We need a heavy-lift spraying drone for our dealer catalogue: a multirotor that carries an 80 L tank and a small camera underneath. The buyers are spraying contractors and farm co-ops whose ground is too steep or wet for a tractor. They earn by the hectare and do their own repairs, so any damaged corner has to come off without sending the aircraft back. We'd build about 120 a year and sell in the middle of the market, so cost matters, but not ahead of uptime.

It has to lift 85 kg, as spray or as a slung load with the tank out. One person with hand tools should change between the two in half an hour. Fully loaded it must hover for 6 minutes and spray 20 L/min, with droplet size set from the ground and a reading of what's left in the tank. Our permit stops at 200 kg take-off. It works from a 4 m square pad and travels in a trailer bay 1.8 m square and 1.1 m high. Packing up must need no tools, and it must refuse to start if anything isn't locked. People on either side must be able to stop it on the ground. The camera should look from level to straight down. Everything gets sun, pesticide and a hose-down.

It must take the battery packs our customers already own: 120 x 330 x 275 mm, 13.5 kg, 68.4 V, 30 Ah, swapped without tools. We're a small machining and assembly shop with two fitters. We have no certified aluminium welder, and tooling money only stretches to simple short-run tools.

**Design reasoning**

**What 85 kg does to the aircraft**

I budget 86 kg for the equipped aircraft, so 171 kg at take-off. My piece-by-piece estimate is less kind: 97.5 kg, or 182.5 kg loaded. I size for the heavier figure. Each of four rotors then hovers at 182.5 × 9.81 / 4 = 448 N. For strength I take 800 N upward on one motor: full thrust plus a gust.

**Four large rotors**

The 4 m pad would also take eight rotors of about 1.07 m, with 7.2 m² of disc in all. Four of 1,524 mm give 7.3 m². Eight therefore save no power and double the arms, joints and controllers to repair. Their one advantage is surviving a dead motor, which four cannot do. I keep four, but the flight controller then holds every flight inside a geofence, over ground cleared of people, and stops the other three rotors if one motor dies. The cleared ground reaches past the fence by the distance that a falling aircraft travels, plus 2 m for half its width. At 8 m/s and 10 m above the lowest ground in reach, that is 8 × √(2 × 10 / 9.81) + 2 = 13.4 m. Faster or higher flights need more, and the flight controller's limits are set to match. What the other rotors add before they stop is to be tested.

The rotors stand 1,250 mm from the centre. Neighbours are 1,768 mm apart, which leaves 244 mm between tips, and the open aircraft is 3.29 m square.

Each motor drives its propeller directly, with no gearbox to service. I estimate 29 N m at 1,850 rpm for a 175 kg hover, so about 30 N m at 182.5 kg, against 31 N m rated. That margin is 3 % on an estimate, so a motor must hold 30 N m on the bench for a full flight before release. At 2,400 rpm it needs 47 N m for 710 N, against 56 N m peak. Two 6004 bearings carry the shaft.

Each 290 g blade turns on a 12 mm shoulder bolt. With its mass taken at 330 mm, it pulls 0.29 × 0.33 × 251² = 6.0 kN, or 27 MPa in double shear.

**Where the arms fold**

A hinge near the root, at 440 mm, would see 800 × 0.81 = 648 N m. At 760 mm it sees 800 × 0.49 = 392 N m, and the aircraft still packs small enough. All four outer arms swing 120° the same way round. With the blades laid back, the package is about 1.61 m square and 0.91 m high.

The tubes are 6061, 60 × 2. The root end is ground to 59.75 mm for its clamp, and the worst section is at the clamp's mouth: 800 N × 882 mm / 4,780 mm³ = 148 MPa, against a yield of about 276 MPa. A 50 × 2 tube would reach about 200 MPa even unground.

A hinge pin alone would rattle loose. A sleeve therefore slides over the joint, screws on an M78 × 2 thread on the outer half and seats on a 45° cone on the inner half. This draws the faces together, and the sleeve carries the bending at about 31 MPa at its inner groove. It takes under seven turns by hand. A switch is to see the sleeve's lip only when it is home, and the flight controller arms only with all four seen. As drawn it reaches 1 mm and the seated lip is 0.5 mm off, so it passes a sleeve a quarter turn loose; it must sit deeper. A spring-steel stay holds each folded arm on the road.

The fork and lug are turned and milled from 7075, then bonded and pinned to the tubes. At the root, two M5 screws close a slit block and an M6 screw locates the tube, so an arm comes off without breaking a bond.

**A frame without welds**

Two laser-cut 3 mm 7075 plates close a ring of extruded 80 mm channels and four root blocks, all screwed. Turning the aircraft twists this ring, so the top plate's inside corners at the bay have a 25 mm radius. The channels open inward and serve as cable ways.

**Packs in the middle, tank around them**

One pack holds 2.05 kWh, too little for 6 minutes at the 24 kW that the rotor shafts take in the hover (4 × 30 N m × 198 rad/s), so there are two. Standing on the frame they would raise 27 kg by 270 mm and leave under 30 mm below the trailer lid. Instead they drop through the frame into a well in the tank's top. Four turn latches hold them, and the deck above has four quarter-turn studs.

The tank is rotomoulded HDPE, 1,090 mm across the aircraft, with its floor falling to a sump. The rated 80 L stands 185 mm deep. Such a moulding can vary by 1 %, about 4 mm over the 390 mm between its lug pockets, so foam pads, rubber bushes and slotted pockets take up the scatter at its four lugs. Each lug hangs on a 100 kg load cell. A full tank puts roughly 23 kg on each, and weighing hardly depends on the tank being level.

**Spraying**

Two pumps, each rated 12 L/min at 2.5 bar, feed one pair of arms each. A spinning disc under each motor makes the droplets, and its speed sets their size. At 5 L/min and 20,000 rpm a 76 mm disc would need 0.083 kg/s × 2,094 rad/s × 0.038² m² = 0.25 N m, against 0.24 rated. The finest spray and full flow would then not quite go together for long. The disc is therefore 64 mm across, which takes 0.083 × 2,094 × 0.032² = 0.18 N m but makes slightly coarser droplets. That is about 370 W at the shaft, against 8 A × 68.4 V = 547 W from its controller; the current on nearly empty packs is still to be checked. The anti-drip valve's 3 mm bore is the other pinch: 5 L/min runs through it at 11.8 m/s.

**Legs and the slung load**

Four 40 × 1.5 tubes splay 15° sideways and put the feet 516 by 825 mm apart. Rails and a bent tray tie them together. A lifting eye sits behind each rail fitting. With 0.8 m sling legs, and only two of the four pulling, each takes 834 / (2 × 0.866) = 481 N. The pull leans 39° out of the eye's plane, so bending governs the eye.

**Making 120 a year**

- Large covers are thermoformed ASA, on one-sided tools.
- Small weatherproof shells, feet and rail fittings are moulded in short-run tools. Many cross holes are drilled afterwards in jigs, which spares slides.
- Fairings and camera arms are printed in PA12, because they are hollow and few. The small cable liners are printed too.
- Brackets and straps are laser-cut and bent.
- Stators, magnet rings, blades, pumps, motor controller modules, load cells and the flight controller are bought.

**Cables and hoses through the fold**

A 25 mm² pair, a signal cable and a spray hose run inside each arm. The loom lies in a helix in the inner tube with 120 mm of slack; folding takes up to 81 mm. Printed liners round the edges at the hinge.

**Assembly and service**

The frame is built on its bottom plate, wired and closed. Side fairings, arms and legs follow, then the nose covers, rails, feet, tray, pumps and camera, and last the tank, propellers, packs and deck. To remove the tank, take out the packs, undo the filter's swivel, lower the payload box by its four screws to unplug the level sensor, and take off the four lugs with their load cells, by eight screws. It then slides out to the left over the rail, while legs and tray stay on. Arms, motors, controllers, pumps and the camera each come off by their own screws, the front arms once the hood is off.

**Check against the brief**

- 80 L tank: met. Below the well it holds 4.42 × 10.84 × 2.09 dm = 100 L, less about 12 L for sloping ends, pockets and corners.
- 85 kg lift: to be tested. Full thrust is 4 × 710 = 2,840 N against 1,790 N of weight.
- Slung load: to be proof-loaded.
- 200 kg take-off: not shown yet. The estimate of 182.5 kg leaves 9 %, and is above my own budget. Weigh the first aircraft before release, and lighten it if it is over.
- 6 minutes' hover: to be tested. Using 80 % of 4.1 kWh at about 29 kW (24 kW of shaft power at 90 % efficiency, plus 2.5 kW for spraying) gives 6.8 minutes.
- 20 L/min: to be tested, with the valve bore and the disc motors' current on nearly empty packs as suspects.
- Droplet size from the ground: disc speed is adjustable; droplet sizes are to be tested.
- Contents reading: met by weighing; its accuracy in flight is to be tested.
- 4 m pad: met, 3.29 m.
- Trailer bay: met, about 1.61 m square and 0.91 m high.
- Tool-free packing: met, as sleeves, blades and stays all move by hand. Whether a hand-tight sleeve stays tight in flight has to be worked out and tested.
- Start lockout: missed in part. The four arm sleeves are sensed to within a quarter turn, but the pack latches and deck studs are not. Each of these eight needs a switch that sees it only when locked, wired into the same arming check. How a switch can see the turn of a round stud, and where one fits beside a latch, has still to be worked out.
- Ground stop from either side: to be tested. A button on each side beam cuts every drive, but it lies between the rotors, 1,646 − 218 = 1,428 mm inside their reach, so it is safe only while they stand still. Two radio stop buttons on stakes therefore come with the aircraft, and one stands on each side, outside the ground cleared of people. They act only on the ground, and there the rotors neither start nor keep turning unless the aircraft hears both. How surely it tells ground from air is to be tested.
- Camera from level to straight down: met, 0 to 90°.
- Customers' packs, swapped without tools: not shown. The bay takes their size and the latches turn by hand, but the modelled pack also has side lugs, a plug head and a stop-loop input, and must give 29 kW / (2 × 68.4 V) = 212 A. The buyer must confirm all four. Other lugs or heads mean new guides, latches and sockets, a missing stop-loop input means a contactor in the aircraft for each pack, and packs that give less current cannot carry the full load.
- Half-hour payload change: to be tested.
- Sun, pesticide and hose-down: to be tested.
- Repair by corner: an arm comes off by its own screws; freeing its cables and hose in the field is to be tested.
- Cost: not costed. Parts, tools and the two fitters' hours for 120 a year must be added up before release.

The weak spots are the thin hover torque margin, no flight after a motor failure, the stop buttons' place between the rotors, and the mass.

The model below doesn't have the eight lock switches, the deeper seats for the sleeve switches or the two radio stop buttons yet. All three hold up its release, and so do the motor's bench test, the weighing, the costing, and the tests of the radio stops and of a dead motor.

design.py (build123d, millimetres) builds the pieces and their assembly, and ends with product, the parts list, where each made piece names the folder of its shop programs. Its other words: bodies: what moves as one, the first standing still; joins: how the copies of a body hold; joints: a tree, each at 0 in the pose drawn; stops: copies that meet at the end of a range; cables: drawn only; order: each copy with the way it comes from, and how far; show: about six seconds of the product at work; beside: lies by the product; carries: the load of its use; yearly: how many are made in a year; spec: the ratings, loads, sizes and flows of such a product; drives: what moves each axis; tools: tool points with their payload; balances: it walks, flies, swims or balances. Part 1 of 5:

FILE: design.py
"""Heavy-lift modular farm drone, 80 L: four folding arms, a tank slung between the legs, a belly camera."""

import math
from functools import cache

from build123d import *


UP, DOWN = (0, 0, 1), (0, 0, -1)
PLUS_X, MINUS_X, PLUS_Y, MINUS_Y = (1, 0, 0), (-1, 0, 0), (0, 1, 0), (0, -1, 0)
ON_BASE = (Align.CENTER, Align.CENTER, Align.MIN)
PITCH = {3: 0.5, 4: 0.7, 5: 0.8, 6: 1, 8: 1.25, 10: 1.5, 16: 2}
CLEAR = {3: 3.4, 4: 4.5, 5: 5.5, 6: 6.6, 8: 9}
PILOT, CLINCH_HOLE = {2.9: 2.3, 4.2: 3.3}, 5.4  # for tapping screws, and for a self-clinching nut M4
LEAD_IN, DRAFT, CORE_DRAFT, SQUEEZE, PRINT_PLAY = 0.5, 1, 0.6, 0.3, 0.3
WAVE_T, WAVE_GAP = 0.5, 0.7  # a wave washer, and the gap that it is squeezed into


def mirrored(points):
    """Each (x, y) and its image across the x axis."""
    return [(x, side * y) for x, y in points for side in (1, -1)]


def corners(x, y):
    return mirrored([(x, y), (-x, y)])


def polar(radius, degrees):
    return radius * math.cos(math.radians(degrees)), radius * math.sin(math.radians(degrees))


def turn(points, degrees):
    c, s = polar(1, degrees)
    return [(x * c - y * s, x * s + y * c) for x, y in points]


# ---- Layout. The nose points to -x; each arm has its own frame, with x outward along the tube.
ARM_NAMES = ("front left", "rear left", "rear right", "front right")
ARM_ANGLES = (225, 315, 45, 135)
HUB_ANGLES = (128, 32, 140, 56)
SPINS = (-1, 1, -1, 1)  # diagonal pairs turn against each other
ARM_Z, ROTOR_R, FOLD_R, CONTROLLER_R = 740, 1250, 760, 1035
TUBE_D, TUBE_WALL = 60, 2
SOCKET_D = 60.4  # takes drawn tube up to 60.2 and a glue line

# ---- Centre frame
FRAME_H, PLATE_T, PLATE_HALF = 80, 3, 222
PLATE_R, TWIST_R = 4, 25  # the plates' corners, and those of the top plate that carry the frame's twist in a turn
FLOOR_Z, ROOF_Z = ARM_Z - FRAME_H / 2, ARM_Z + FRAME_H / 2
UNDER_Z, TOP_Z = FLOOR_Z - PLATE_T, ROOF_Z + PLATE_T
BEAM_OUT, BEAM_W, BEAM_L, BEAM_WEB, BEAM_FLANGE = 215, 20, 290, 3.5, 7
BEAM_LINE, BEAM_SCREWS = 204, (-130, -85, 0, 85, 130)
BUTTON_X, BUTTON_D = 109, 22
WAY_Y, WAY_D = 75, 25  # cable ways in the cross beams
RADAR_SCREW_Y = 25
ROOT_R, ROOT_L, ROOT_STOP, ROOT_WAY_D = 256, 112, 6, 52
ROOT_SCREWS, ROOT_THREAD = mirrored([(12, 32), (56, 32), (100, 32)]), 17  # (along, across) the block
ROOT_WINDOW, ROOT_WINDOW_R, ROOT_PIN = (64, 48), 9, 78
ROOT_BORE_D, ROOT_FIT, ROOT_SLIT, ROOT_CLAMPS, ROOT_CLAMP_THREAD = 59.8, 0.05, 4, ((34, 35), (78, 35)), 17  # a slit clamp on the tube's ground end
COLLAR_R, COLLAR_L, COLLAR_AF, COLLAR_WALL = 370, 68, 97, 2.2
BAY_X, PACK, PACK_GAP, PACK_TOP = 42.5, (120, 330, 275), 5, 788  # two 18S 30 Ah packs
PACK_VOLTS, PACK_HEAD, PACK_LUG, PLUG_W, PLUG_T = 68.4, 40, (60, 23), 110, 22
LATCH_PLACES, LATCH_R, LATCH_NOSE, LATCH_PLAY = mirrored([(x, BEAM_LINE) for x in BEAM_SCREWS[2:4]]), 13, (28, 16), 0.3  # a turn button over each lug of a pack
LATCH_PIVOT, LATCH_PIN, LATCH_PIN_AT, LATCH_TURN = (8, 14, 3), (3, 6), (11, 225), 90
BAY_HALF = PACK[0] + PACK_GAP / 2 + 1
LEDGE_Z = PACK_TOP - PACK_HEAD
GUIDE_Y, GUIDE_L, GUIDE_T, GUIDE_FACE, GUIDE_TOE, GUIDE_HORN, GUIDE_SCREWS = 182, 204, 3, -16.6, 9, 24, (-80, 0, 80)  # a pack has 0.4 of play each way, its blades 0.6
PLUG_SCREW_Y, BUSBAR, BUSBAR_Z, BUSBAR_SCREW_Y = 40, (150, 14, 3), (716, 736), 20
LUG_Y, LUG_T, LUG_BARREL, FUSE_PLACES, FUSE = BUSBAR[0] / 2 - 9, 2.5, (9.5, 20), ((-148, 0), (-168, 0)), (14, 48, 16)  # cable lugs; the hub board's fuse and the payload's
COVER_Y, COVER_BACK, COVER_WALL, COVER_SCREWS = 88, 157, 2, mirrored([(BAY_HALF + 6, 70)])  # over the busbars
RIB_Y, RIB_FROM, RIB_TO, RIB_SCREWS = 137, -220, -380, (-232, -290, -368)  # two ribs under the hood carry the avionics shelf
HOSE_SLOT_X, HOSE_SLOT_Y, HOSE_SLOT = 179, 114, (16, 44)
POST_PLACES, POST_D = mirrored([(-165, 130), (-310, 105)]), 10
HUB_AT, HUB_BOARD, HUB_HOLES, BOARD_T, BOARD_LIFT = (-300, -62), (130, 100), corners(60, 45), 1.6, 8
HUB_PLUGS = {"battery": (57, 0), "rotor link": (-54, -13), "pack link": (-54, 13), "front left": (31, -42), "rear left": (14, -42), "left stop": (-2, -42), "rear pack": (-18, -42),
             "left lamp": (-36, -42), "front right": (31, 42), "rear right": (14, 42), "right stop": (-2, 42), "front pack": (-18, 42), "right lamp": (-36, 42)}
POT, POT_WALL, POT_DEPTH = (136, 106, 19), 2, 15  # the hub board is potted in this tray
PILOT_AT, PILOT_HOLES = (-315, 62), corners(45, 46)  # flight controller
FRONT_RADAR_X, GNSS_PLACES, AERIAL_PLACES = -432, mirrored([(-275, 62)]), mirrored([(-410, 105)])
PAYLOAD_PLUG_AT, PAYLOAD_PLUG_D = (-160, 45), 24
NOSE_SCREWS = mirrored([(-330, 145), (-392, 130)])  # beside the ribs

# ---- Covers
NOSE_X, NOSE_HALF, CHEEK_X, HOOD_HALF, HOOD_BACK = -482, 111, -430, 233, -110
BELT_Z, HOOD_Z, BROW_X, CROWN_HALF, CROWN_BACK = 787, 848, -330, 186, -134
HOOD_WALL, NOSE_WALL, DECK_WALL, COVER_R, SEAM = 2.2, 2.2, 2.3, 6, 0.3
CREASE_X, CREASE_R, CREASE_DEPTH = -232, 6, 1.5
NOSE_BACK, NOSE_DRAFT = -303, 3
LAMP_Z, LAMP_SIZE, GLUE_LINE = 742, (108, 70, 6), 0.1
DECK_FRONT, DECK_POST = -107, 12
STUD_D, STUD_L, RETAINER = 5, 11, (12, 1.5)  # quarter-turn fasteners, captive in the deck
DECK_Z = TOP_Z + DECK_POST + DECK_WALL
DECK_RIBS, DECK_RIB = (-160, -96, -32, 32, 96, 160), (250, 34, 5)
DECK_SCREWS = mirrored([(BEAM_SCREWS[1], BEAM_LINE), (BEAM_LINE, BEAM_SCREWS[3])])
PAD, PAD_R, PAD_Y = (80, 26, 9.5), 5, 128  # squeezed to 7
FAIRING_IN, FAIRING_OUT, FAIRING_Z, FAIRING_END, FAIRING_SEAM, FAIRING_WALL = 192, 232, 647, 230, -15, 2
BLISTER_X, BLISTER_R = 30, 44

# ---- Fold. Fork and lug have z running away from their mating face, and the pin along x.
FOLD_ANGLE, PIN_Y, PIN_D, PIN_L, PIN_PRESS = 120, 24, 10, 40, 0.03
KNUCKLE_R, KNUCKLE_BLEND, KNUCKLE_ROOM, LUG_W, FORK_GAP, BUSH_D = 9.5, 6.5, 15.5, 20, 20.2, 12
FOLD_WEB, FORK_L, LUG_L, FOLD_D, WAIST_D, BAND_W, FRONT_BAND, SET_SCREW_Z = 18, 70, 93, 75.5, 66, 16, 34, 27
FOLD_WAY_Y, FOLD_WAY_D, LINER_BORE = -9, 38, 34
SENSOR_Y, SENSOR, SENSOR_WAY_Z, SENSOR_WAY_D = -33.5, (4, 16), 49, 8  # looks at the sleeve's lip from the fork's rear face
STAY_Z, STAY_PIN_Z, STAY_FLAT, STAY_T, STAY_EYE, STAY_HEEL = 60, 48, 33.5, 1.5, 6, 6.5  # the hook that holds a folded arm lies under the sleeve
STAY_PIVOT, STAY_PIN, STAY_THROAT, STAY_TIP = (5, 9, 1.5), (4, 8), 8, 7
LOCK_D, LOCK_PITCH, LOCK_BAND, LOCK_SEAT, LOCK_TRAVEL = 78, 2, 12, 2, 155  # M78 x 2 on the lug, and a 45 degree seat on the fork
SLEEVE_L, SLEEVE_AF, SLEEVE_D, SLEEVE_LIP, SLEEVE_TAPER = 173, 83, 88, 8, 12
SLEEVE_RINGS, SLEEVE_RING = (31, 86, 141), (3, 81.5)
SLEEVE_BORE, LIP_D, LIP_GAP, NUT_L, NUT_RELIEF = 75.6, 60.4, 0.5, 14, 4
RING_GROOVE = (2.7, 63.3)  # for an O-ring 60 x 2
INNER_FROM, INNER_TO, OUTER_FROM, OUTER_TO = ROOT_R + ROOT_STOP, FOLD_R - FOLD_WEB, FOLD_R + FOLD_WEB, ROTOR_R + 42
FEED_HOLE_D, HOSE_HOLE_D = 32, 24

# ---- Motor controller, on the clockwise side of the tube
TUB_L, TUB_H, TUB_IN, TUB_OUT, TUB_R, TUB_WALL = 176, 92, 31, 62, 5, 2.5
STRAP_X, STRAP_W, STRAP_T, STRAP_SCREW_Z, STRAP_TIP, STRAP_EAR, SADDLE_TOP = 42, 20, 2, 40, 47, -4, 7
SINK_BASE, FIN_H, FIN_T, FIN_PITCH, FINS, GASKET_T = 4, 14, 2, 8, 19, 1
SINK_SEAT = TUB_OUT + 0.8 * GASKET_T
SINK_SCREWS = corners(TUB_L / 2 - TUB_R, TUB_H / 2 - TUB_R)
CONDUIT_Y, CONDUIT_D, CONDUIT_BORE, CONDUIT_END = -47, 25, 21.5, -77

# ---- Motor, in the rotor's frame
MOTOR_PCD, CLAMP_T, CLAMP_W, CLAMP_BACK, CLAMP_H, CLAMP_EAR, CLAMP_GAP = 95, 16, 100, 62, 38, 18, 0.5
CLAMP_X, CLAMP_BOLT_Y = polar(MOTOR_PCD / 2, 60)
STALK_SCREW_Y, STALK_THREAD = 24, 10
BEARING_BORE, BEARING_D, BEARING_W, BEARING_Z = 20, 42, 12, (48, 88)  # 6004
BASE_TOP, STATOR_BORE, STATOR_D, STATOR_Z, STACK = 102, 116, 157, 72, 30
BASE_HUB_D, BASE_RIM_D, BASE_LEDGE_D, SPOKE_H = 51, 110, 120, 14
SHIM_T, CIRCLIP_T, CIRCLIP_GROOVE = 0.5, 1.75, (1.85, 44.5)  # DIN 472, 42
BELL_D, RING_BORE, RING_Z, RING_TOP, BELL_RIM, BELL_TOP = 172, 165, 68, 108, 115, 124
BELL_BOSS_D, BELL_FLAT_D, BELL_SPIGOT, BELL_ROOF, VENTS, VENT_SPOKE = 56, 100, 4, 112, 6, 16
SHAFT_HEAD_D, SHAFT_SEAT, SHAFT_PILOT, RETAINER_T = 26, 4, 3, 4
HUB_SCREWS = corners(13, 15)
PIVOT_X, PIVOT_D, HUB_W, YOKE_T, HUB_PLATE_T = 45, 12, 48, 8, 6
BLADE_ROOT_D, BLADE_ROOT_T, WASHER_T, PIVOT_HEAD = 44, 20, 1, (20, 3)
HUB_GAP = WAVE_GAP + BLADE_ROOT_T + 2 * WASHER_T  # a wave washer under each blade sets its friction
HUB_TOP_Z = BELL_TOP + YOKE_T + HUB_GAP
BLADE_Z = HUB_TOP_Z - WASHER_T - BLADE_ROOT_T / 2
# along from the pivot, chord, thickness, pitch angle, leading edge ahead of the pivot, height of mid-chord
BLADE_ROWS = ((16, 38, 16, 0, 19, 0), (45, 42, 16, 2, 20, 0), (74, 72, 15, 13, 29, -1), (110, 104, 13, 20, 36, -5), (160, 112, 11, 19, 38, -5),
              (260, 104, 9, 16, 37, -2), (380, 90, 7, 13, 34, 0), (500, 75, 5.5, 11, 30, -1), (600, 63, 4.5, 9, 25, -6), (670, 52, 3.5, 8, 17, -14), (717, 32, 2.5, 7, 3, -24))

# ---- Motor pod and nozzle, in the same frame
POD_D, POD_FLOOR_D, POD_KNEE, POD_SEAM, POD_SHOULDER, POD_TOP, POD_WALL, POD_FLOOR_T = 196, 146, -18, 32, 46, 65, 2.2, 4
POD_FLOOR = -CLAMP_H - POD_FLOOR_T
POD_SCREW_R, POD_SCREW_ANGLES, POD_SHELF = 93.2, (60, 120, 240, 300), 3
POD_SCREWS = [polar(POD_SCREW_R, a) for a in POD_SCREW_ANGLES]
BEACON_Z, BEACON, BEACON_PAD = 8, (44, 34, 13), 30
STALK_NECK_D, STALK_D, STALK_WALL, STALK_BAND_D, STALK_SOCKET = 43, 34, 1.5, 57, 28
STALK_STEP, STALK_SWELL, STALK_BAND, STALK_END = -90, -172, -232, -255
HOUSING_D, HOUSING_TOP, HOUSING_END, HOUSING_FLOOR, HOUSING_SCREW_Z = 50, -235, -286, 4, -245
SPINNER_D, SPINNER_L, SPINNER_SCREW_Y, FEED_X, DRIP_VALVE_H = 32, 42, 10, 20, 18
DISC_D, DISC_TOP, DISC_H, DISH_D, DISH_DEPTH, DISC_WEB, DISC_GROOVES, GROOVE_W = 64, -288, 15, 50, 4, 6, 24, 3
DOG_FLATS, DOG_H = 6, 2  # two flats on the atomiser's shaft drive the disc

# ---- Legs: each has its own frame, z up the tube from where its axis meets the bottom plate
LEG_X, LEG_Y, SPLAY, LEG_D, LEG_WALL, FITTING_D, FITTING_BORE = 258, 232, 15, 40, 1.5, 47, 40.25  # the bore takes drawn tube up to 40.15
LEG_FROM, LEG_TO, LEG_SOCKET_END, LEG_FLANGE, LEG_SEAT = 14, 666, 84, 20, 7
SOCKET_BOLT, HANGER_AT, FOOT_BOLT, FOOT_TOP = 60, 256, 640, 615
KNOB_D, KNOB_L, KNOB_BORE, KNOB_DEPTH, FOOT_BAR_L = 48, 26, 40.05, 19, 58
RAIL_Z, TEE_L, TEE_REACH, RAIL_BOLT = 255, 90, 78, 55
EYE_AT, EYE_D, EYE_RIM, EYE_HEEL = (42, -38), 10, 7, 16  # a lifting eye behind each tee
COS, SIN = polar(1, SPLAY)
FOOT_AT, RAIL_AT = (UNDER_Z - KNOB_D / 2) / COS, (UNDER_Z - RAIL_Z) / COS
RAIL_Y, RAIL_HALF = LEG_Y + RAIL_AT * SIN, LEG_X - FITTING_D / 2
HANGER_H, HANGER_TAB, CELL, CELL_FROM = 44, (-14, -4, 62), (16, 24, 100), 28
CELL_SCREWS, LUG_AT, TANK_LUG, TONGUE_D, TONGUE_L = (36, 54, 96, 118), 107, (38, 76, 100), 60, 30
TONGUE_BUSH, POCKET_SLOT, TANK_PAD, PAD_GAP, INSERT = (2, 20), 10, 8, 6, (8.2, 12)  # rubber bushes, slots and foam take up a moulded tank's 1 %

# ---- Tank. Its rated 80 L stand 185 deep; the room above is air. Full, its floor sinks 13 at the sump and 12 over the flow meter, where it has 25 of room
TANK_X, TANK_Y, TANK_BOTTOM, TANK_TOP, TANK_WALL, TANK_R, TANK_RIM = 224, 545, 288, 585, 3, 8, 6
CREST_X, CREST_Y, CREST_SLOPE, EAVES_Z, EAVES_DROP, KEEL_Y, CHINE_Z = 100, 238, 13, 545, 50, 300, 378
TOWER_X, TOWER_Z, TOWER_KNEE = 122, 643, 607
WELL_X, WELL_Y, WELL_Z = -90, 173, 503  # the packs hang in this well
NOTCH_Y, NOTCH_Z = 185, 604  # passes under the fairing as the tank slides out
SUMP_Y, FUNNEL_Z, SUMP_Z, SUMP_D = -70, 274, 252, (70, 110)  # the floor falls from all sides into a sump
FILLER_Y, FILLER_HOLE = -380, 132
NECK_FLANGE_D, NECK_FLANGE, NECK_H, NECK_THREAD, NECK_PITCH, NECK_BORE = 186, 8, 32, 150, 6, 124
CAP_D, CAP_H, CAP_ROOF, CAP_GRIPS, SEAL_T = 170, 28, 4, 12, 2
OUTLET_AT, LEVEL_AT = (0, SUMP_Y, SUMP_Z), (192, 60, WELL_Z)
PORT_HOLE, PORT_THREAD, PORT_D, PORT_H = 38, 27, 48, 12  # M27 x 2

# ---- Pump tray and belly camera
TRAY_T, TRAY_X, TRAY_Y, TRAY_LIP, TRAY_LIP_Y = 2, 166, 381, 16, 300
TRAY_TOP = RAIL_Z - LEG_D / 2
TRAY_Z = TRAY_TOP - TRAY_T
SADDLE_X, SADDLE, SADDLE_SCREWS = 114, (96, 64, 43), corners(34, 26)
PUMP_X, PUMP_Y, PUMP_D, PUMP_L, PUMP_DROP, PIPE_Z = (-50, 50), 80, 64, 120, 40, TRAY_TOP + 11
PUMP_SCREWS, PUMP_EAR, PUMP_PORT_Y, PUMP_BARB, METER_Y, METER, UNIT_SCREW = [(-37, 46), (37, 46)], 4, 14, 24, 190, (124, 40, 24), 12
MOUNT_Y, MOUNT, MOUNT_SCREWS, DOVETAIL = 300, (56, 60, 14), mirrored([(0, 15)]), (38, 80, 8)  # Arca-Swiss, 38 wide with 45 degree flanks, for an option camera
BOX, BOX_Y, BOX_WALL, BOX_FLANGE, BOX_SCREWS, BOX_GASKET = (144, 168, 138), -219, 2.5, (152, 194, 3), corners(45, 91), 2
PAYLOAD_BOARD, PAYLOAD_HOLES = (110, 120), corners(50, 55)
PAYLOAD_PLUGS = {"supply": (0, 28), "front pump": (-25, 46), "rear pump": (25, 46), "option": (43, 30), "front right cell": (-46, 18), "rear right cell": (46, 18),
                 "front left cell": (-46, 6), "rear left cell": (46, 6), "meter": (46, -8), "level": (-46, -8), "tilt": (-46, -29), "camera": (43, -23)}
CAMERA_Y, CAMERA_Z, CAMERA, CAMERA_WALL, CAMERA_BACK = -400, 143, (140, 130, 130), 2.5, 3
LENS_STEPS, GLASS = ((122, 16), (110, 34)), (76, 3)
YOKE_POD, YOKE_BAR, YOKE_SCREWS = (40, 92, 76), (10, 190, 64), mirrored([(125, 22), (175, 22)])
SERVO_D, SERVO_L, SERVO_SHAFT, SERVO_SCREWS, AXLE_D = 46, 34, 10, corners(12, 12), 15

# ---- Hook block: z runs up the block from the swivel
CHEEK_T, CHEEK_GAP, CHEEK_TOP, CHEEK_WIDTHS, CHEEK_END = 3, 95, 205, (68, 120), -42
HOOK_PINS, HOOK_PIN_D, SPIGOT_D, SWIVEL_D, SWIVEL_FLATS, SHANK_D, PIN_CAP = (85, 168), 22, 16, 38, 28, 16, (55, 6)
CHEEK_SLOTS, CHEEK_SLOT = (52, 117), (36, 4)


# ======== Features that several pieces share ========

def rod(at, way, d, length, mode=Mode.ADD):
    with Locations(Plane(at, z_dir=way)):
        Cylinder(d / 2, length, align=ON_BASE, mode=mode)


def holes(places, way, d, depth):
    with Locations(*[Plane(at, z_dir=way) for at in places]):
        Cylinder(d / 2, depth, align=ON_BASE, mode=Mode.SUBTRACT)


def tapped(places, way, d, depth):
    """Blind threads, drilled three pitches deeper."""
    holes(places, way, d, depth)
    holes(places, way, round(d - PITCH[d], 1), depth + 3 * PITCH[d])


def at_z(points, z):
    return [(x, y, z) for x, y in points]


def block(xs, ys, zs, radius=0, along=Axis.Z, mode=Mode.ADD):
    """A box between limits, its edges along one axis rounded."""
    with BuildPart() as box:
        with Locations([tuple(sum(v) / 2 for v in (xs, ys, zs))]):
            Box(*(abs(b - a) for a, b in (xs, ys, zs)))
        if radius:
            fillet(box.edges().filter_by(along) if along else box.edges(), radius)
    add(box.part, mode=mode)


def span(width, middle=0):
    return middle - width / 2, middle + width / 2


def turned(profile, plane=Plane.XY, mode=Mode.ADD):
    """A half section of (radius, height), revolved about the plane's z."""
    with BuildPart() as body:
        with BuildSketch(Plane.XZ):
            Polygon(*profile, align=None)
        revolve(axis=Axis.Z)
    add(plane.location * body.part, mode=mode)


def lean(height, degrees=DRAFT):
    return abs(height) * math.tan(math.radians(degrees))


def cone(at, way, d, length, degrees=DRAFT, mode=Mode.ADD):
    """A boss or cored hole, d across at its start, narrowing by its draft."""
    with Locations(Plane(at, z_dir=way)):
        Cone(d / 2, d / 2 - lean(length, degrees), length, align=ON_BASE, mode=mode)


def tapered(width, height, radius, start, end, at=(0, 0), plane=Plane.XY, degrees=DRAFT):
    """A rounded rectangle at the height start, narrowing by its draft toward the height end."""
    def section(z, less):
        with BuildSketch(plane.offset(z)) as outline:
            with Locations(at):
                RectangleRounded(width - 2 * less, height - 2 * less, radius - less)
        return outline.sketch.wire()
    return Solid.make_loft([section(start, 0), section(end, lean(end - start, degrees))], ruled=True)


def facet(a, b, c, inside):
    """The plane through three corners, as (outward normal, distance)."""
    normal = (Vector(b) - Vector(a)).cross(Vector(c) - Vector(a)).normalized()
    normal = normal if normal.dot(Vector(a) - Vector(inside)) > 0 else -normal
    return normal, normal.dot(Vector(a))


def flat(normal, at):
    return Vector(normal).normalized(), Vector(normal).normalized().dot(Vector(at))


def bevel(one, other, depth):
    """The facet that takes depth off the edge between two others."""
    both = one[0] + other[0]
    return both.normalized(), (one[1] + other[1]) / both.length - depth


def faceted(facets, radius, wall=0, flips=((1, 1), (1, -1)), filleted=False):
    """The convex body within the facets and their mirror images, edges rounded; with wall, the room inside it."""
    planes = {(round(n.X * sx, 9) + 0, round(n.Y * sy, 9) + 0, round(n.Z, 9), d) for n, d in facets for sx, sy in flips}
    with BuildPart() as body:
        Box(3000, 3000, 3000)
        for *normal, d in sorted(planes):
            split(bisect_by=Plane(Vector(normal) * (d - (wall if filleted else radius)), z_dir=normal), keep=Keep.BOTTOM)
        if filleted:
            fillet(body.edges(), radius - wall)
        else:
            offset(amount=radius - wall, kind=Kind.ARC)
    return body.part


# ======== Centre frame ========

BEAM_SECTION = [(0, -FRAME_H / 2), (0, FRAME_H / 2), (-BEAM_W, FRAME_H / 2), (-BEAM_W, FRAME_H / 2 - BEAM_FLANGE), (-BEAM_WEB, FRAME_H / 2 - BEAM_FLANGE),
                (-BEAM_WEB, BEAM_FLANGE - FRAME_H / 2), (-BEAM_W, BEAM_FLANGE - FRAME_H / 2), (-BEAM_W, -FRAME_H / 2)]
BEAM_HOLES = [(x, BEAM_LINE - BEAM_OUT) for x in BEAM_SCREWS]
RADAR_HOLES = [(side * RADAR_SCREW_Y, 0, 0) for side in (1, -1)]
WAY_HOLES = [(side * WAY_Y, 0, 0) for side in (1, -1)]


def beam(length=BEAM_L, screws=BEAM_HOLES):
    """A channel, open toward the bay as a cable way, with both flanges tapped."""
    with BuildPart() as part:
        with BuildSketch(Plane.YZ):
            Polygon(*BEAM_SECTION, align=None)
        extrude(amount=length / 2, both=True)
        holes(at_z(screws, FRAME_H / 2), DOWN, 5, FRAME_H)
    return part.part


@cache
def make_side_beam():
    with BuildPart() as part:
        add(beam())
        holes([(BUTTON_X, 0, 0)], MINUS_Y, BUTTON_D + 0.2, BEAM_WEB)
    return part.part


@cache
def make_cross_beam():
    with BuildPart() as part:
        add(beam())
        holes(WAY_HOLES, MINUS_Y, WAY_D, BEAM_WEB)
        holes(RADAR_HOLES, MINUS_Y, CLEAR[4], BEAM_WEB)
    return part.part


RIB_L, RIB_X, RIB_LINE = RIB_FROM - RIB_TO, (RIB_FROM + RIB_TO) / 2, RIB_Y + BEAM_LINE - BEAM_OUT
RIB_HOLES, RIB_PLATE_HOLES = [(x - RIB_X, RIB_LINE - RIB_Y) for x in RIB_SCREWS], mirrored([(x, RIB_LINE) for x in RIB_SCREWS])


@cache
def make_nose_rib():
    """Ties the shelf to the top plate, so that it rings at about 110 Hz, above the blades' 44 to 80."""
    return beam(RIB_L, RIB_HOLES)


ROOT_CLAMP_HOLES = [turn([(ROOT_R + along, across) for along, across in ROOT_CLAMPS], angle) for angle in ARM_ANGLES]
ROOT_HOLES = [turn([(ROOT_R + along, across) for along, across in ROOT_SCREWS], angle) for angle in ARM_ANGLES]
FRAME_HOLES = [p for angle in (0, 90, 180, 270) for p in turn([(x, BEAM_LINE) for x in BEAM_SCREWS], angle)]
BAY_CORNER = ROOT_R * math.sqrt(2) - (BEAM_OUT - BEAM_W)


def ring_plate(nose, root_r=PLATE_R):
    """What both plates share: a square with an ear over each root block, and a tongue into the nose."""
    def at_root(v):
        return math.dist((v.X, abs(v.Y)), (-PLATE_HALF, nose[0][1])) < 0.01

    with BuildSketch() as plate:
        Rectangle(2 * PLATE_HALF, 2 * PLATE_HALF)
        for angle in (45, 135):
            Rectangle(2 * (ROOT_R + ROOT_L), FRAME_H, rotation=angle)
        Polygon(*nose, *[(x, -y) for x, y in reversed(nose)], align=None)
        fillet([v for v in plate.vertices() if not at_root(v)], PLATE_R)
        fillet([v for v in plate.vertices() if at_root(v)], root_r)
        with Locations(*FRAME_HOLES, *RIB_PLATE_HOLES):
            Circle(CLEAR[5] / 2, mode=Mode.SUBTRACT)
        with Locations(*[p for group in ROOT_HOLES for p in group]):
            Circle(CLEAR[6] / 2, mode=Mode.SUBTRACT)
    return plate.sketch


def cut_rounds(places, d):
    with Locations(*places):
        Circle(d / 2, mode=Mode.SUBTRACT)


def cut_windows(places, width, height, radius=8):
    with Locations(*places):
        RectangleRounded(width, height, radius, mode=Mode.SUBTRACT)


def shifted(points, by):
    return [(x + by[0], y + by[1]) for x, y in points]


LATCH_ANGLES = [-math.copysign(90, y) for _, y in LATCH_PLACES]
LATCH_PINS = [shifted([polar(LATCH_PIN_AT[0], LATCH_PIN_AT[1] + angle)], at)[0] for at, angle in zip(LATCH_PLACES, LATCH_ANGLES)]


@cache
def make_top_plate():
    inner, front = BEAM_OUT - BEAM_W - 3, DECK_FRONT + 3
    with BuildPart() as part:
        with BuildSketch():
            add(ring_plate([(-200, RIB_Y), (RIB_TO, RIB_Y), (RIB_TO, RIB_Y - BEAM_W), (-325, RIB_Y - BEAM_W)], TWIST_R))
            with BuildSketch(mode=Mode.SUBTRACT) as bay:
                side = [(inner, BAY_CORNER), (BAY_CORNER, inner), (front, inner)]
                Polygon(*side, *[(x, -y) for x, y in reversed(side)], align=None)
                fillet(bay.vertices(), TWIST_R)
            cut_windows([(-152, 0)], 66, 210, TWIST_R)  # reaches the front socket and its cables
            cut_windows([(-272, 0)], 76, 44)
            cut_rounds(POST_PLACES, CLEAR[4])
            cut_rounds(GNSS_PLACES, 12.5)
            cut_rounds([p for group in ROOT_CLAMP_HOLES for p in group], CLEAR[5])
        extrude(amount=PLATE_T)
        holes(at_z(LATCH_PINS, 0), UP, LATCH_PIN[0], PLATE_T)
    return part.part


PLUG_X = BAY_HALF + PLUG_T / 2
PLUG_HOLES = shifted(corners(PLUG_X, PLUG_SCREW_Y), (BAY_X, 0))
GUIDE_HOLES = mirrored([(BAY_X + x, GUIDE_Y) for x in GUIDE_SCREWS])
SHELF_HOLES = shifted(PILOT_HOLES, PILOT_AT) + mirrored([(FRONT_RADAR_X, RADAR_SCREW_Y)]) + AERIAL_PLACES + list(FUSE_PLACES)
HOSE_SLOTS = corners(HOSE_SLOT_X, HOSE_SLOT_Y)
SHELF_M3, COVER_HOLES = shifted(HUB_HOLES, HUB_AT), shifted(corners(*COVER_SCREWS[0]), (BAY_X, 0))


@cache
def make_bottom_plate():
    """Closes the frame from below; its tongue is the avionics shelf."""
    with BuildPart() as part:
        with BuildSketch():
            add(ring_plate([(-200, 155), (-383, 155), (-444, 94)]))
            cut_windows([(BAY_X, 0)], 2 * BAY_HALF, PACK[1] + 4, 6)
            cut_windows(HOSE_SLOTS, *HOSE_SLOT, 6)
            cut_rounds(PLUG_HOLES + GUIDE_HOLES + SHELF_HOLES, CLEAR[4])
            cut_rounds([PAYLOAD_PLUG_AT], PAYLOAD_PLUG_D + 0.3)
        extrude(amount=PLATE_T)
        holes(at_z(NOSE_SCREWS, 0), UP, CLINCH_HOLE, PLATE_T)
        holes(at_z(SHELF_M3 + COVER_HOLES, 0), UP, CLEAR[3], PLATE_T)
    return part.part


ROOT_BORE = [(ROOT_BORE_D / 2 + LEAD_IN, ROOT_L), (ROOT_BORE_D / 2, ROOT_L - LEAD_IN), (ROOT_BORE_D / 2, ROOT_STOP), (ROOT_WAY_D / 2, ROOT_STOP), (ROOT_WAY_D / 2, 0)]
ROOT_CLAMP_TOPS = [(across, FRAME_H / 2, along) for along, across in ROOT_CLAMPS]


@cache
def make_root_block():
    """The arm's socket, along z; the plates lie on its y faces. Two screws draw its slit shut, and with them and the pin out, the arm pulls off."""
    half = FRAME_H / 2
    with BuildPart() as part:
        Box(FRAME_H, FRAME_H, ROOT_L, align=ON_BASE)
        turned([(0, ROOT_L), *ROOT_BORE, (0, 0)], mode=Mode.SUBTRACT)
        block(span(ROOT_WINDOW[1]), span(FRAME_H), span(ROOT_WINDOW[0], ROOT_L / 2), ROOT_WINDOW_R, Axis.Y, Mode.SUBTRACT)
        for side in (1, -1):
            tapped([(across, side * half, along) for along, across in ROOT_SCREWS], (0, -side, 0), 6, ROOT_THREAD)
        block((0, half), span(ROOT_SLIT), (0, ROOT_L), mode=Mode.SUBTRACT)
        holes(ROOT_CLAMP_TOPS, MINUS_Y, CLEAR[5], half)
        tapped([(x, -ROOT_SLIT / 2, z) for x, _, z in ROOT_CLAMP_TOPS], MINUS_Y, 5, ROOT_CLAMP_THREAD)
        holes([(0, 0, ROOT_PIN)], MINUS_X, 6, half)
    return part.part


def collar_body(wall=0):
    def octagon(across, z):
        with BuildSketch(Plane.XY.offset(z)) as outline:
            RegularPolygon(across / 2, 8, major_radius=False, rotation=22.5)
            fillet(outline.vertices(), 7 - wall)
        return outline.sketch.wire()
    knee = COLLAR_L - 10 - 0.4 * wall
    return Solid.make_loft([octagon(COLLAR_AF - 2 * wall, -wall), octagon(COLLAR_AF - 2 * (wall + lean(knee)), knee), octagon(COLLAR_AF - 17 - wall, COLLAR_L - wall)], ruled=True)


COLLAR_NOTCH = (span(COLLAR_AF + 80), (-COLLAR_AF, -42), (-1, 6))  # clears the leg socket


@cache
def make_root_collar():
    """An eight-sided gaiter that keeps spray out of the arm's root."""
    r, sleeve = SOCKET_D / 2, 24
    with BuildPart() as part:
        add(collar_body())
        add(collar_body(COLLAR_WALL), mode=Mode.SUBTRACT)
        cone((0, 0, COLLAR_L - 1), DOWN, 2 * r + 4.6, sleeve - 1, CORE_DRAFT)
        cone((0, 0, COLLAR_L - sleeve), UP, 2 * (r + lean(sleeve, CORE_DRAFT)), sleeve, CORE_DRAFT, Mode.SUBTRACT)
        block(*COLLAR_NOTCH, mode=Mode.SUBTRACT)
    return part.part


def guide_wall(foot):
    """The guide's upright, down to the height foot. The packs' side lugs rest on its ledges, between three horns."""
    ledge, half = LEDGE_Z - FLOOR_Z, PACK_LUG[0] / 2 + 0.2
    with BuildSketch() as wall:
        Polygon((-GUIDE_L / 2, foot), (GUIDE_L / 2, foot), (GUIDE_L / 2, ledge + GUIDE_HORN), (-GUIDE_L / 2, ledge + GUIDE_HORN), align=None)
        with Locations(*[(side * (PACK[0] + PACK_GAP) / 2, ledge) for side in (1, -1)]):
            Polygon((-half, 0), (half, 0), (half, GUIDE_HORN - 8), (half + 3, GUIDE_HORN), (-half - 3, GUIDE_HORN), (-half, GUIDE_HORN - 8), align=None, mode=Mode.SUBTRACT)
        cut_windows([(side * 62, 26) for side in (1, -1)], 56, 20, 6)
        cut_windows([(0, 38)], 44, 44, 6)
    return wall.sketch


@cache
def make_battery_guide():
    outer = 2 * GUIDE_T
    heel = GUIDE_FACE + outer
    with BuildPart() as part:
        rod((-GUIDE_L / 2, heel, outer), PLUS_X, 2 * outer, GUIDE_L)
        rod((-GUIDE_L / 2, heel, outer), PLUS_X, 2 * GUIDE_T, GUIDE_L, Mode.SUBTRACT)
        block(span(GUIDE_L), (GUIDE_FACE, heel), (0, outer), mode=Mode.INTERSECT)
        block(span(GUIDE_L), (heel, GUIDE_TOE), (0, GUIDE_T))
        extrude(Plane.XZ.offset(-GUIDE_FACE) * guide_wall(outer), amount=GUIDE_T, dir=PLUS_Y)
        holes([(x, 0, 0) for x in GUIDE_SCREWS], UP, CLINCH_HOLE, GUIDE_T)
    return part.part


@cache
def make_busbar():
    """One pole of a battery socket, insulated but for its contact faces."""
    with BuildPart() as part:
        with BuildSketch():
            RectangleRounded(*BUSBAR[:2], 2)
            cut_rounds([(side * x, 0) for x in (BUSBAR_SCREW_Y, LUG_Y) for side in (1, -1)], CLEAR[5])
        extrude(amount=BUSBAR[2])
    return part.part


@cache
def make_terminal_cover():
    """A roof and a skirt that keep fingers and tools off a socket's busbars."""
    with BuildPart() as part:
        block((BAY_HALF, COVER_BACK), span(2 * COVER_Y), (LEDGE_Z - COVER_WALL, LEDGE_Z))
        block((BAY_HALF, BAY_HALF + COVER_WALL), span(2 * COVER_Y), (FLOOR_Z, LEDGE_Z))
        for x, y in COVER_SCREWS:
            block((BAY_HALF, x + 4), span(8, y), (FLOOR_Z, FLOOR_Z + 9))
        holes(at_z(COVER_SCREWS, FLOOR_Z), UP, PILOT[2.9], 9)
        block((0, BAY_HALF + PLUG_T + PRINT_PLAY), span(PLUG_W + 2 * PRINT_PLAY), (FLOOR_Z, LEDGE_Z), mode=Mode.SUBTRACT)
    return part.part


@cache
def make_pack_latch():
    """A quarter turn swings its nose over a pack's lug."""
    (reach, width), (pin_r, shut) = LATCH_NOSE, LATCH_PIN_AT
    with BuildPart() as part:
        with BuildSketch():
            Circle(LATCH_R)
            with Locations((reach / 2, 0)):
                RectangleRounded(reach, width, 4)
            with BuildSketch(mode=Mode.SUBTRACT):
                for outward in (0, LATCH_PIN[0] / 2):
                    SlotArc(CenterArc((0, 0), pin_r + outward, shut - LATCH_TURN, LATCH_TURN, mode=Mode.PRIVATE), LATCH_PIN[0] + 0.3)
            cut_rounds([(0, 0)], LATCH_PIVOT[0] + 0.2)
        extrude(amount=PLATE_T)
    return part.part


@cache
def make_hub_tray():
    with BuildPart() as part:
        block(span(POT[0]), span(POT[1]), (0, POT[2]), POT_WALL)
        block(span(POT[0] - 2 * POT_WALL), span(POT[1] - 2 * POT_WALL), (POT_WALL, POT[2]), mode=Mode.SUBTRACT)
        holes(at_z(HUB_HOLES, 0), UP, CLEAR[3], POT_WALL)
    return part.part


POST_L, POST_THREAD = HOOD_Z - HOOD_WALL - TOP_Z, 10


@cache
def make_hood_post():
    with BuildPart() as part:
        Cylinder(POST_D / 2, POST_L, align=ON_BASE)
        chamfer(part.edges().filter_by(GeomType.CIRCLE), LEAD_IN)
        tapped([(0, 0, 0)], UP, 4, POST_THREAD)
        tapped([(0, 0, POST_L)], DOWN, 4, POST_THREAD)
    return part.part


def circuit_board(size, screws):
    with BuildPart() as part:
        with BuildSketch():
            Rectangle(*size)
            cut_rounds(screws, 3.2)
        extrude(amount=BOARD_T)
    return part.part


@cache
def make_hub_board():
    return circuit_board(HUB_BOARD, HUB_HOLES)


@cache
def make_payload_board():
    return circuit_board(PAYLOAD_BOARD, PAYLOAD_HOLES)


# ======== Covers, in the aircraft's frame ========

CHEEK_NORMAL = Vector(NOSE_HALF - HOOD_HALF, CHEEK_X - NOSE_X, 0).normalized()


def belt_walls(degrees):
    """Nose, corner and side walls through the belt line; they close in upward by that angle."""
    rise = Vector(0, 0, lean(1, degrees))
    return [flat(Vector(MINUS_X) + rise, (NOSE_X, 0, BELT_Z)), flat(CHEEK_NORMAL + rise, (NOSE_X, NOSE_HALF, BELT_Z)), flat(Vector(PLUS_Y) + rise, (0, HOOD_HALF, BELT_Z))]


@cache
def hood_body(wall=0):
    inside, brow, hem = (-300, 0, BELT_Z), (BROW_X, CROWN_HALF, HOOD_Z), BELT_Z + 7
    crown = flat(UP, brow)
    slope = facet(brow, (BROW_X, 0, HOOD_Z), (NOSE_X, 0, hem), inside)
    shoulder = facet(brow, (0, CROWN_HALF, HOOD_Z), (0, HOOD_HALF, hem), inside)
    temple = facet(brow, (-455, 176, 803), (CHEEK_X, HOOD_HALF, hem - 4), inside)
    back = facet((CROWN_BACK, 0, HOOD_Z), (CROWN_BACK, 1, HOOD_Z), (HOOD_BACK, 0, BELT_Z), inside)
    bevels = [bevel(crown, slope, 1.5), bevel(crown, shoulder, 2.5), bevel(slope, temple, 1.5), bevel(temple, shoulder, 1), bevel(back, shoulder, 4)]
    with BuildPart() as part:
        add(faceted([crown, slope, shoulder, temple, back, *bevels, *belt_walls(NOSE_DRAFT), flat(DOWN, (0, 0, BELT_Z - 20))], COVER_R, wall))
        rod((CREASE_X, -HOOD_HALF, HOOD_Z + CREASE_R - CREASE_DEPTH), PLUS_Y, 2 * (CREASE_R + wall), 2 * HOOD_HALF, Mode.SUBTRACT)
    return part.part


@cache
def make_hood():
    with BuildPart() as part:
        add(hood_body())
        split(bisect_by=Plane.XY.offset(BELT_Z + 2 * SEAM))
        add(hood_body(HOOD_WALL), mode=Mode.SUBTRACT)
        holes(at_z(POST_PLACES, HOOD_Z), DOWN, CLEAR[4], HOOD_WALL)
    return part.part


@cache
def nose_body(wall=0):
    floor, walls = flat(DOWN, (0, 0, UNDER_Z - NOSE_WALL)), belt_walls(-NOSE_DRAFT)
    return faceted([floor, *walls, *[bevel(floor, side, 9) for side in walls], flat(UP, (0, 0, BELT_Z + 20)), flat((1, 0, -lean(1, NOSE_DRAFT)), (NOSE_BACK + 20, 0, UNDER_Z))], COVER_R, wall, filleted=True)


def lamp_plane(side):
    """The middle of a corner facet of the nose tray."""
    normal, distance = belt_walls(-NOSE_DRAFT)[1]
    middle = Vector((NOSE_X + CHEEK_X) / 2, (NOSE_HALF + HOOD_HALF) / 2, LAMP_Z)
    middle += normal * (distance - normal.dot(middle))
    normal = Vector(normal.X, side * normal.Y, normal.Z)
    return Plane((middle.X, side * middle.Y, middle.Z), x_dir=Vector(UP).cross(normal), z_dir=normal)


LAMP_GLAND_D, RELIEF_HOLE = 12, 11


@cache
def make_nose_tray():
    with BuildPart() as part:
        add(nose_body())
        split(bisect_by=Plane.XY.offset(BELT_Z), keep=Keep.BOTTOM)
        split(bisect_by=Plane.YZ.offset(NOSE_BACK), keep=Keep.BOTTOM)
        add(nose_body(NOSE_WALL), mode=Mode.SUBTRACT)
        holes(at_z(NOSE_SCREWS, UNDER_Z), DOWN, CLEAR[4], NOSE_WALL)
        holes(at_z(NOSE_RELIEFS, UNDER_Z), DOWN, RELIEF_HOLE, NOSE_WALL)  # clear the shelf's screw heads, and drain the tray
        for side in (1, -1):
            holes([lamp_plane(side).origin], -lamp_plane(side).z_dir, LAMP_GLAND_D, NOSE_WALL)
    return part.part


NOSE_RELIEFS = [(x, y) for x, y in SHELF_HOLES + SHELF_M3 + RIB_PLATE_HOLES if x < NOSE_BACK]


@cache
def deck_body(wall=0):
    """A shallow lid with stiffening ribs along it."""
    slope, middle = 0.15, (DECK_FRONT + PLATE_HALF) / 2
    walls = [flat((-1, 0, slope), (DECK_FRONT, 0, TOP_Z)), flat((1, 0, slope), (PLATE_HALF, 0, TOP_Z)), flat((0, 1, slope), (0, PLATE_HALF, TOP_Z))]
    length, width, height = DECK_RIB
    with BuildPart() as part:
        add(faceted([flat(UP, (0, 0, DECK_Z)), *walls, bevel(walls[1], walls[2], 12), flat(DOWN, (0, 0, TOP_Z - 20))], COVER_R - 1, wall))
        for y in DECK_RIBS:
            top = DECK_Z + height
            add(Pos(middle - 4, y) * faceted([flat(UP, (0, 0, top)), flat((1, 0, 1), (length / 2, 0, DECK_Z)), flat((0, 1, 1), (0, width / 2, DECK_Z)),
                                              flat(DOWN, (0, 0, DECK_Z - 14))], COVER_R - 1, wall, QUARTERS))
    return part.part


QUARTERS = ((1, 1), (1, -1), (-1, 1), (-1, -1))


@cache
def make_deck():
    with BuildPart() as part:
        add(deck_body())
        split(bisect_by=Plane.XY.offset(TOP_Z + SEAM))
        add(deck_body(DECK_WALL), mode=Mode.SUBTRACT)
        holes(at_z(DECK_SCREWS, DECK_Z), DOWN, CLEAR[5], DECK_WALL)
    return part.part


@cache
def make_battery_pad():
    with BuildPart() as part:
        block(span(PAD[0]), span(PAD[1]), (0, PAD[2]), PAD_R)
    return part.part


def fairing(xs, screws):
    """A length of the duct under the right side beam, open at the top and hung on the beam's screws."""
    ys, end = (FAIRING_IN, FAIRING_OUT), max(xs, key=abs)
    way = math.copysign(1, end)
    with BuildPart() as part:
        block(xs, ys, (FAIRING_Z, UNDER_Z))
        fillet([e for e in part.edges() if e.center().Y > FAIRING_OUT - 1 and (e.center().Z < FAIRING_Z + 1 or abs(e.center().X - end) < 1)], 8)
        block((xs[0] + FAIRING_WALL, xs[1] - FAIRING_WALL), (FAIRING_IN + FAIRING_WALL, FAIRING_OUT - FAIRING_WALL), (FAIRING_Z + FAIRING_WALL, UNDER_Z + 10), 6, None, Mode.SUBTRACT)
        block(xs, (PLATE_HALF + 0.5, FAIRING_OUT), (UNDER_Z - 4, UNDER_Z))
        for x in screws:
            rod((x, BEAM_LINE, FAIRING_Z), UP, 15, UNDER_Z - FAIRING_Z)
        holes([(x, BEAM_LINE, FAIRING_Z) for x in screws], UP, 11, UNDER_Z - FAIRING_Z - 4)
        holes([(x, BEAM_LINE, UNDER_Z) for x in screws], DOWN, CLEAR[5], 4)
        with Locations(Rot(0, 0, 90 - way * 45)):
            with Locations((ROOT_R + 95, 0, UNDER_Z)):
                Box(108, 120, 74, mode=Mode.SUBTRACT)  # room for the leg socket
            with Locations((ROOT_R + 50, 0, UNDER_Z)):
                Box(100, FRAME_H + 2, 9, mode=Mode.SUBTRACT)
        block(span(2, way * 140), (FAIRING_OUT - 0.8, FAIRING_OUT), (FAIRING_Z + 8, UNDER_Z), mode=Mode.SUBTRACT)
    return part.part


@cache
def make_right_front_fairing():
    """Its cheek carries the hood's side down to the duct."""
    front = -172
    with BuildPart() as part:
        add(fairing((-FAIRING_END, FAIRING_SEAM), BEAM_SCREWS[:2]))
        with BuildSketch(Plane.XY.offset(UNDER_Z)):
            Polygon((HOOD_BACK, FAIRING_OUT), (front, FAIRING_OUT), (front + 2, FAIRING_OUT - 2.5), (HOOD_BACK - 3, FAIRING_OUT - 2.5),
                    (HOOD_BACK - 3, PLATE_HALF + 0.5), (HOOD_BACK, PLATE_HALF + 0.5), align=None)
        extrude(amount=BELT_Z - UNDER_Z - 0.5, dir=UP)
    return part.part


@cache
def make_right_rear_fairing():
    """With the blister that covers the side of the battery bay."""
    with BuildPart() as part:
        add(fairing((FAIRING_SEAM + 0.5, FAIRING_END), BEAM_SCREWS[2:]))
        with BuildPart() as blister:
            turned([(0, 0), (BLISTER_R, 0), (BLISTER_R, 4), (BLISTER_R - 7, FAIRING_OUT - PLATE_HALF - 0.5), (0, FAIRING_OUT - PLATE_HALF - 0.5)],
                   Plane((BLISTER_X, PLATE_HALF + 0.5, UNDER_Z), z_dir=PLUS_Y))
            rod((BLISTER_X, PLATE_HALF + 0.5, UNDER_Z), PLUS_Y, 2 * BLISTER_R - 16, 6.5, Mode.SUBTRACT)
            split(bisect_by=Plane.XY.offset(UNDER_Z))
    return part.part


@cache
def make_left_front_fairing():
    return mirror(make_right_front_fairing(), Plane.XZ)


@cache
def make_left_rear_fairing():
    return mirror(make_right_rear_fairing(), Plane.XZ)


# ======== Arms ========

def tube(d, wall, length):
    with BuildPart() as part:
        with BuildSketch():
            Circle(d / 2)
            Circle(d / 2 - wall, mode=Mode.SUBTRACT)
        extrude(amount=length)
    return part.part


def drilled_tube(d, wall, length, drillings):
    """drillings: (along the tube, the side that the drill comes from, diameter), each through one wall."""
    with BuildPart() as part:
        add(tube(d, wall, length))
        for z, side, size in drillings:
            holes([(0, 0, z)], side, size, d)
    return part.part


# Arm tubes lie along z, with y up.
TUBE_PIN_D = 6.2

INNER_HOLES = [(ROOT_PIN - ROOT_STOP, MINUS_X, TUBE_PIN_D),
               *[(FOLD_R - z - INNER_FROM, side, d) for z, side, d in ((SET_SCREW_Z, MINUS_Y, TUBE_PIN_D), (STAY_Z, PLUS_Y, CLEAR[4]), (SENSOR_WAY_Z, MINUS_X, SENSOR_WAY_D))]]
OUTER_HOLES = [(SET_SCREW_Z - FOLD_WEB, MINUS_Y, TUBE_PIN_D), (STAY_PIN_Z - FOLD_WEB, PLUS_Y, CLEAR[4]), (CONTROLLER_R - OUTER_FROM, MINUS_X, FEED_HOLE_D),
               (ROTOR_R - OUTER_FROM, MINUS_Y, HOSE_HOLE_D), *[(ROTOR_R - OUTER_FROM + side * CLAMP_X, MINUS_Y, TUBE_PIN_D) for side in (1, -1)]]
SEAT_R, SEAT_L = (ROOT_BORE_D - ROOT_FIT) / 2, ROOT_L - ROOT_STOP + 2
TUBE_SEAT = [(SEAT_R - 0.3, 0), (SEAT_R, 1), (SEAT_R, SEAT_L), (TUBE_D / 2, SEAT_L + 2)]


@cache
def make_inner_tube():
    with BuildPart() as part:
        add(drilled_tube(TUBE_D, TUBE_WALL, INNER_TO - INNER_FROM, INNER_HOLES))
        turned([*TUBE_SEAT, (TUBE_D, SEAT_L + 2), (TUBE_D, 0)], mode=Mode.SUBTRACT)
    return part.part


@cache
def make_outer_tube():
    return drilled_tube(TUBE_D, TUBE_WALL, OUTER_TO - OUTER_FROM, OUTER_HOLES)


def fold_socket(length):
    return [(SOCKET_D / 2 + LEAD_IN, length), (SOCKET_D / 2, length - LEAD_IN), (SOCKET_D / 2, FOLD_WEB)]


def waisted(end, band):
    """Front band and waist, up to the rear band's radius."""
    return [(FOLD_D / 2, -KNUCKLE_R), (FOLD_D / 2, FRONT_BAND), (WAIST_D / 2, FRONT_BAND), (WAIST_D / 2, end), (band, end)]


FORK_OUTSIDE = [*waisted(FORK_L - BAND_W, FOLD_D / 2), (FOLD_D / 2, FORK_L - LOCK_SEAT), (FOLD_D / 2 - LOCK_SEAT, FORK_L)]
LUG_OUTSIDE = [*waisted(LUG_L - LOCK_BAND, LOCK_D / 2), (LOCK_D / 2, LUG_L - 1.5), (LOCK_D / 2 - 1.5, LUG_L)]


def fold_outline(knuckle):
    """A half of the fold seen along its pin, as (y, z): the mating face, the slope that lets it fold and stops it, and a knuckle or the room for one."""
    run, rise = polar(40, FOLD_ANGLE / 2)
    with BuildSketch() as outline:
        Polygon((-50, 0), (PIN_Y, 0), (PIN_Y + run, rise), (PIN_Y + run, 120), (-50, 120), align=None)
        with Locations((PIN_Y, 0)):
            Circle(KNUCKLE_R if knuckle else KNUCKLE_ROOM, mode=Mode.ADD if knuckle else Mode.SUBTRACT)
        if knuckle:
            fillet([v for v in outline.vertices() if v.Y > -0.01 and abs(math.hypot(v.X - PIN_Y, v.Y) - KNUCKLE_R) < 0.01 and (v.X < PIN_Y or v.Y > 1)], KNUCKLE_BLEND)
    return outline.sketch


def fold_half(outside, length, top, flat_end):
    """top: the side of x that is up. The stay lies on a flat there, and a set screw opposite finds the tube."""
    with BuildPart() as part:
        turned([(0, -KNUCKLE_R), *outside, *fold_socket(length), (0, FOLD_WEB)])
        extrude(Plane.YZ * fold_outline(True), amount=LOCK_D, both=True, mode=Mode.INTERSECT)
        holes([(0, FOLD_WAY_Y, -KNUCKLE_R)], UP, FOLD_WAY_D, KNUCKLE_R + FOLD_WEB)
        holes([(0, 0, SET_SCREW_Z)], (-top, 0, 0), 6, LOCK_D)
        block((top * STAY_FLAT, top * LOCK_D), span(LOCK_D), (-KNUCKLE_R, flat_end), mode=Mode.SUBTRACT)
    return part.part


FORK_FLAT_END = STAY_Z + STAY_HEEL


@cache
def make_fold_fork():
    with BuildPart() as part:
        add(fold_half(FORK_OUTSIDE, FORK_L, 1, FORK_FLAT_END))
        block(span(FORK_GAP), (0, FOLD_D), (-KNUCKLE_R, KNUCKLE_ROOM), mode=Mode.SUBTRACT)
        holes([(LOCK_D, PIN_Y, 0)], MINUS_X, PIN_D - PIN_PRESS, 2 * LOCK_D)
        holes([(0, 0, STAY_Z)], PLUS_X, 4, LOCK_D)
        holes([(0, SENSOR_Y, FORK_L)], DOWN, SENSOR[0] + 0.1, FORK_L - SENSOR_WAY_Z)
        holes([(0, 0, SENSOR_WAY_Z)], MINUS_Y, SENSOR_WAY_D, LOCK_D)
    return part.part


@cache
def make_fold_lug():
    with BuildPart() as part:
        add(fold_half(LUG_OUTSIDE, LUG_L, -1, FRONT_BAND))
        for side in (1, -1):
            rod((side * LUG_W / 2, PIN_Y, 0), (side, 0, 0), 2 * KNUCKLE_ROOM, LOCK_D, Mode.SUBTRACT)
        holes([(LOCK_D, PIN_Y, 0)], MINUS_X, BUSH_D, 2 * LOCK_D)
        holes([(0, 0, STAY_PIN_Z)], MINUS_X, STAY_PIN[0], LOCK_D)
    return part.part


@cache
def make_fold_liner():
    """Its rounded mouths keep the loom off the edges of a fold's cable way."""
    with BuildPart() as part:
        add(tube(FOLD_WAY_D - PRINT_PLAY, (FOLD_WAY_D - PRINT_PLAY - LINER_BORE) / 2, FOLD_WEB))
        fillet(part.edges().filter_by(GeomType.CIRCLE).group_by(SortBy.RADIUS)[0], 1.5)
    return part.part


STAY_REACH = Vector(*turn([(STAY_PIN_Z, -PIN_Y)], FOLD_ANGLE)[0]) + Vector(STAY_Z, PIN_Y)  # from the stay's pivot to the folded lug's pin
STAY_L, STAY_ANGLE = STAY_REACH.length, STAY_REACH.get_angle(Vector(PLUS_X))


@cache
def make_fold_stay():
    """Swings over the lug's pin and holds the arm folded against 0.5 g: 17 N m, or 490 N in the stay. Its square heel stops it in line with the arm."""
    tip, notch = STAY_L + STAY_TIP, STAY_PIN[0] + 0.2
    with BuildPart() as part:
        with BuildSketch() as outline:
            Polygon((0.05 - STAY_HEEL, -STAY_EYE), (tip, -STAY_THROAT), (tip, STAY_EYE), (0.05 - STAY_HEEL, STAY_EYE), align=None)
            fillet(outline.vertices().group_by(Axis.X)[-1], 3)
            fillet(outline.vertices().group_by(Axis.X)[0].sort_by(Axis.Y)[-1], STAY_EYE)
            with Locations((STAY_L, STAY_EYE)):
                SlotCenterToCenter(2 * STAY_EYE, notch, rotation=90, mode=Mode.SUBTRACT)
            cut_rounds([(0, 0)], STAY_PIVOT[0] + 0.2)
        extrude(amount=STAY_T)
    return part.part


SLEEVE_FROM, NUT_FROM, RELIEF_D = FORK_L + LIP_GAP + SLEEVE_LIP, SLEEVE_L - NUT_L, LOCK_D + 0.5
SEAT_FOOT = FOLD_D / 2 - LOCK_SEAT - LIP_GAP
SLEEVE_SEAT = [(SLEEVE_BORE / 2, SLEEVE_LIP + SLEEVE_BORE / 2 - SEAT_FOOT), (SEAT_FOOT, SLEEVE_LIP)]
SLEEVE_INSIDE = [(LOCK_D / 2, SLEEVE_L), (LOCK_D / 2, NUT_FROM), (RELIEF_D / 2, NUT_FROM), (RELIEF_D / 2, NUT_FROM - NUT_RELIEF), (SLEEVE_BORE / 2, NUT_FROM - NUT_RELIEF),
                 *SLEEVE_SEAT, (LIP_D / 2, SLEEVE_LIP), (LIP_D / 2, 0)]
SLEEVE_OUTSIDE = [(SLEEVE_AF / 2 - 0.3, 0), (SLEEVE_D / 2, SLEEVE_TAPER), (SLEEVE_D / 2, SLEEVE_L - SLEEVE_TAPER), (SLEEVE_AF / 2 - 0.3, SLEEVE_L)]


@cache
def make_lock_sleeve():
    """A union nut: its mouth screws on the lug until its lip seats on the fork's cone. That draws the fold's faces together, and the sleeve then carries the arm's bending without play."""
    with BuildPart() as part:
        turned(SLEEVE_OUTSIDE + SLEEVE_INSIDE)
        with BuildSketch():
            RegularPolygon(SLEEVE_AF / 2, 8, major_radius=False, rotation=22.5)
        extrude(amount=SLEEVE_L, mode=Mode.INTERSECT)
        for z in SLEEVE_RINGS:
            low, high = span(SLEEVE_RING[0], z)
            turned([(SLEEVE_RING[1] / 2, low), (SLEEVE_D, low), (SLEEVE_D, high), (SLEEVE_RING[1] / 2, high)], mode=Mode.SUBTRACT)
        holes([(0, 0, (SLEEVE_LIP - RING_GROOVE[0]) / 2)], UP, RING_GROOVE[1], RING_GROOVE[0])
    return part.part


# ======== Motor controller ========

TUB_BOSS_D, TUB_PILOT = 8, 12


def tub_rim():
    with BuildSketch() as rim:
        RectangleRounded(TUB_L, TUB_H, TUB_R)
        Rectangle(TUB_L - 2 * TUB_WALL, TUB_H - 2 * TUB_WALL, mode=Mode.SUBTRACT)
        with Locations(*SINK_SCREWS):
            Circle(TUB_BOSS_D / 2)
    return rim.sketch


def tub_body(wall=0):
    return tapered(TUB_L - 2 * wall, TUB_H - 2 * wall, TUB_R - wall, TUB_OUT, TUB_IN + wall, plane=Plane.XZ)


CONDUIT_AT = (TUB_L / 2, CONDUIT_Y, 0)
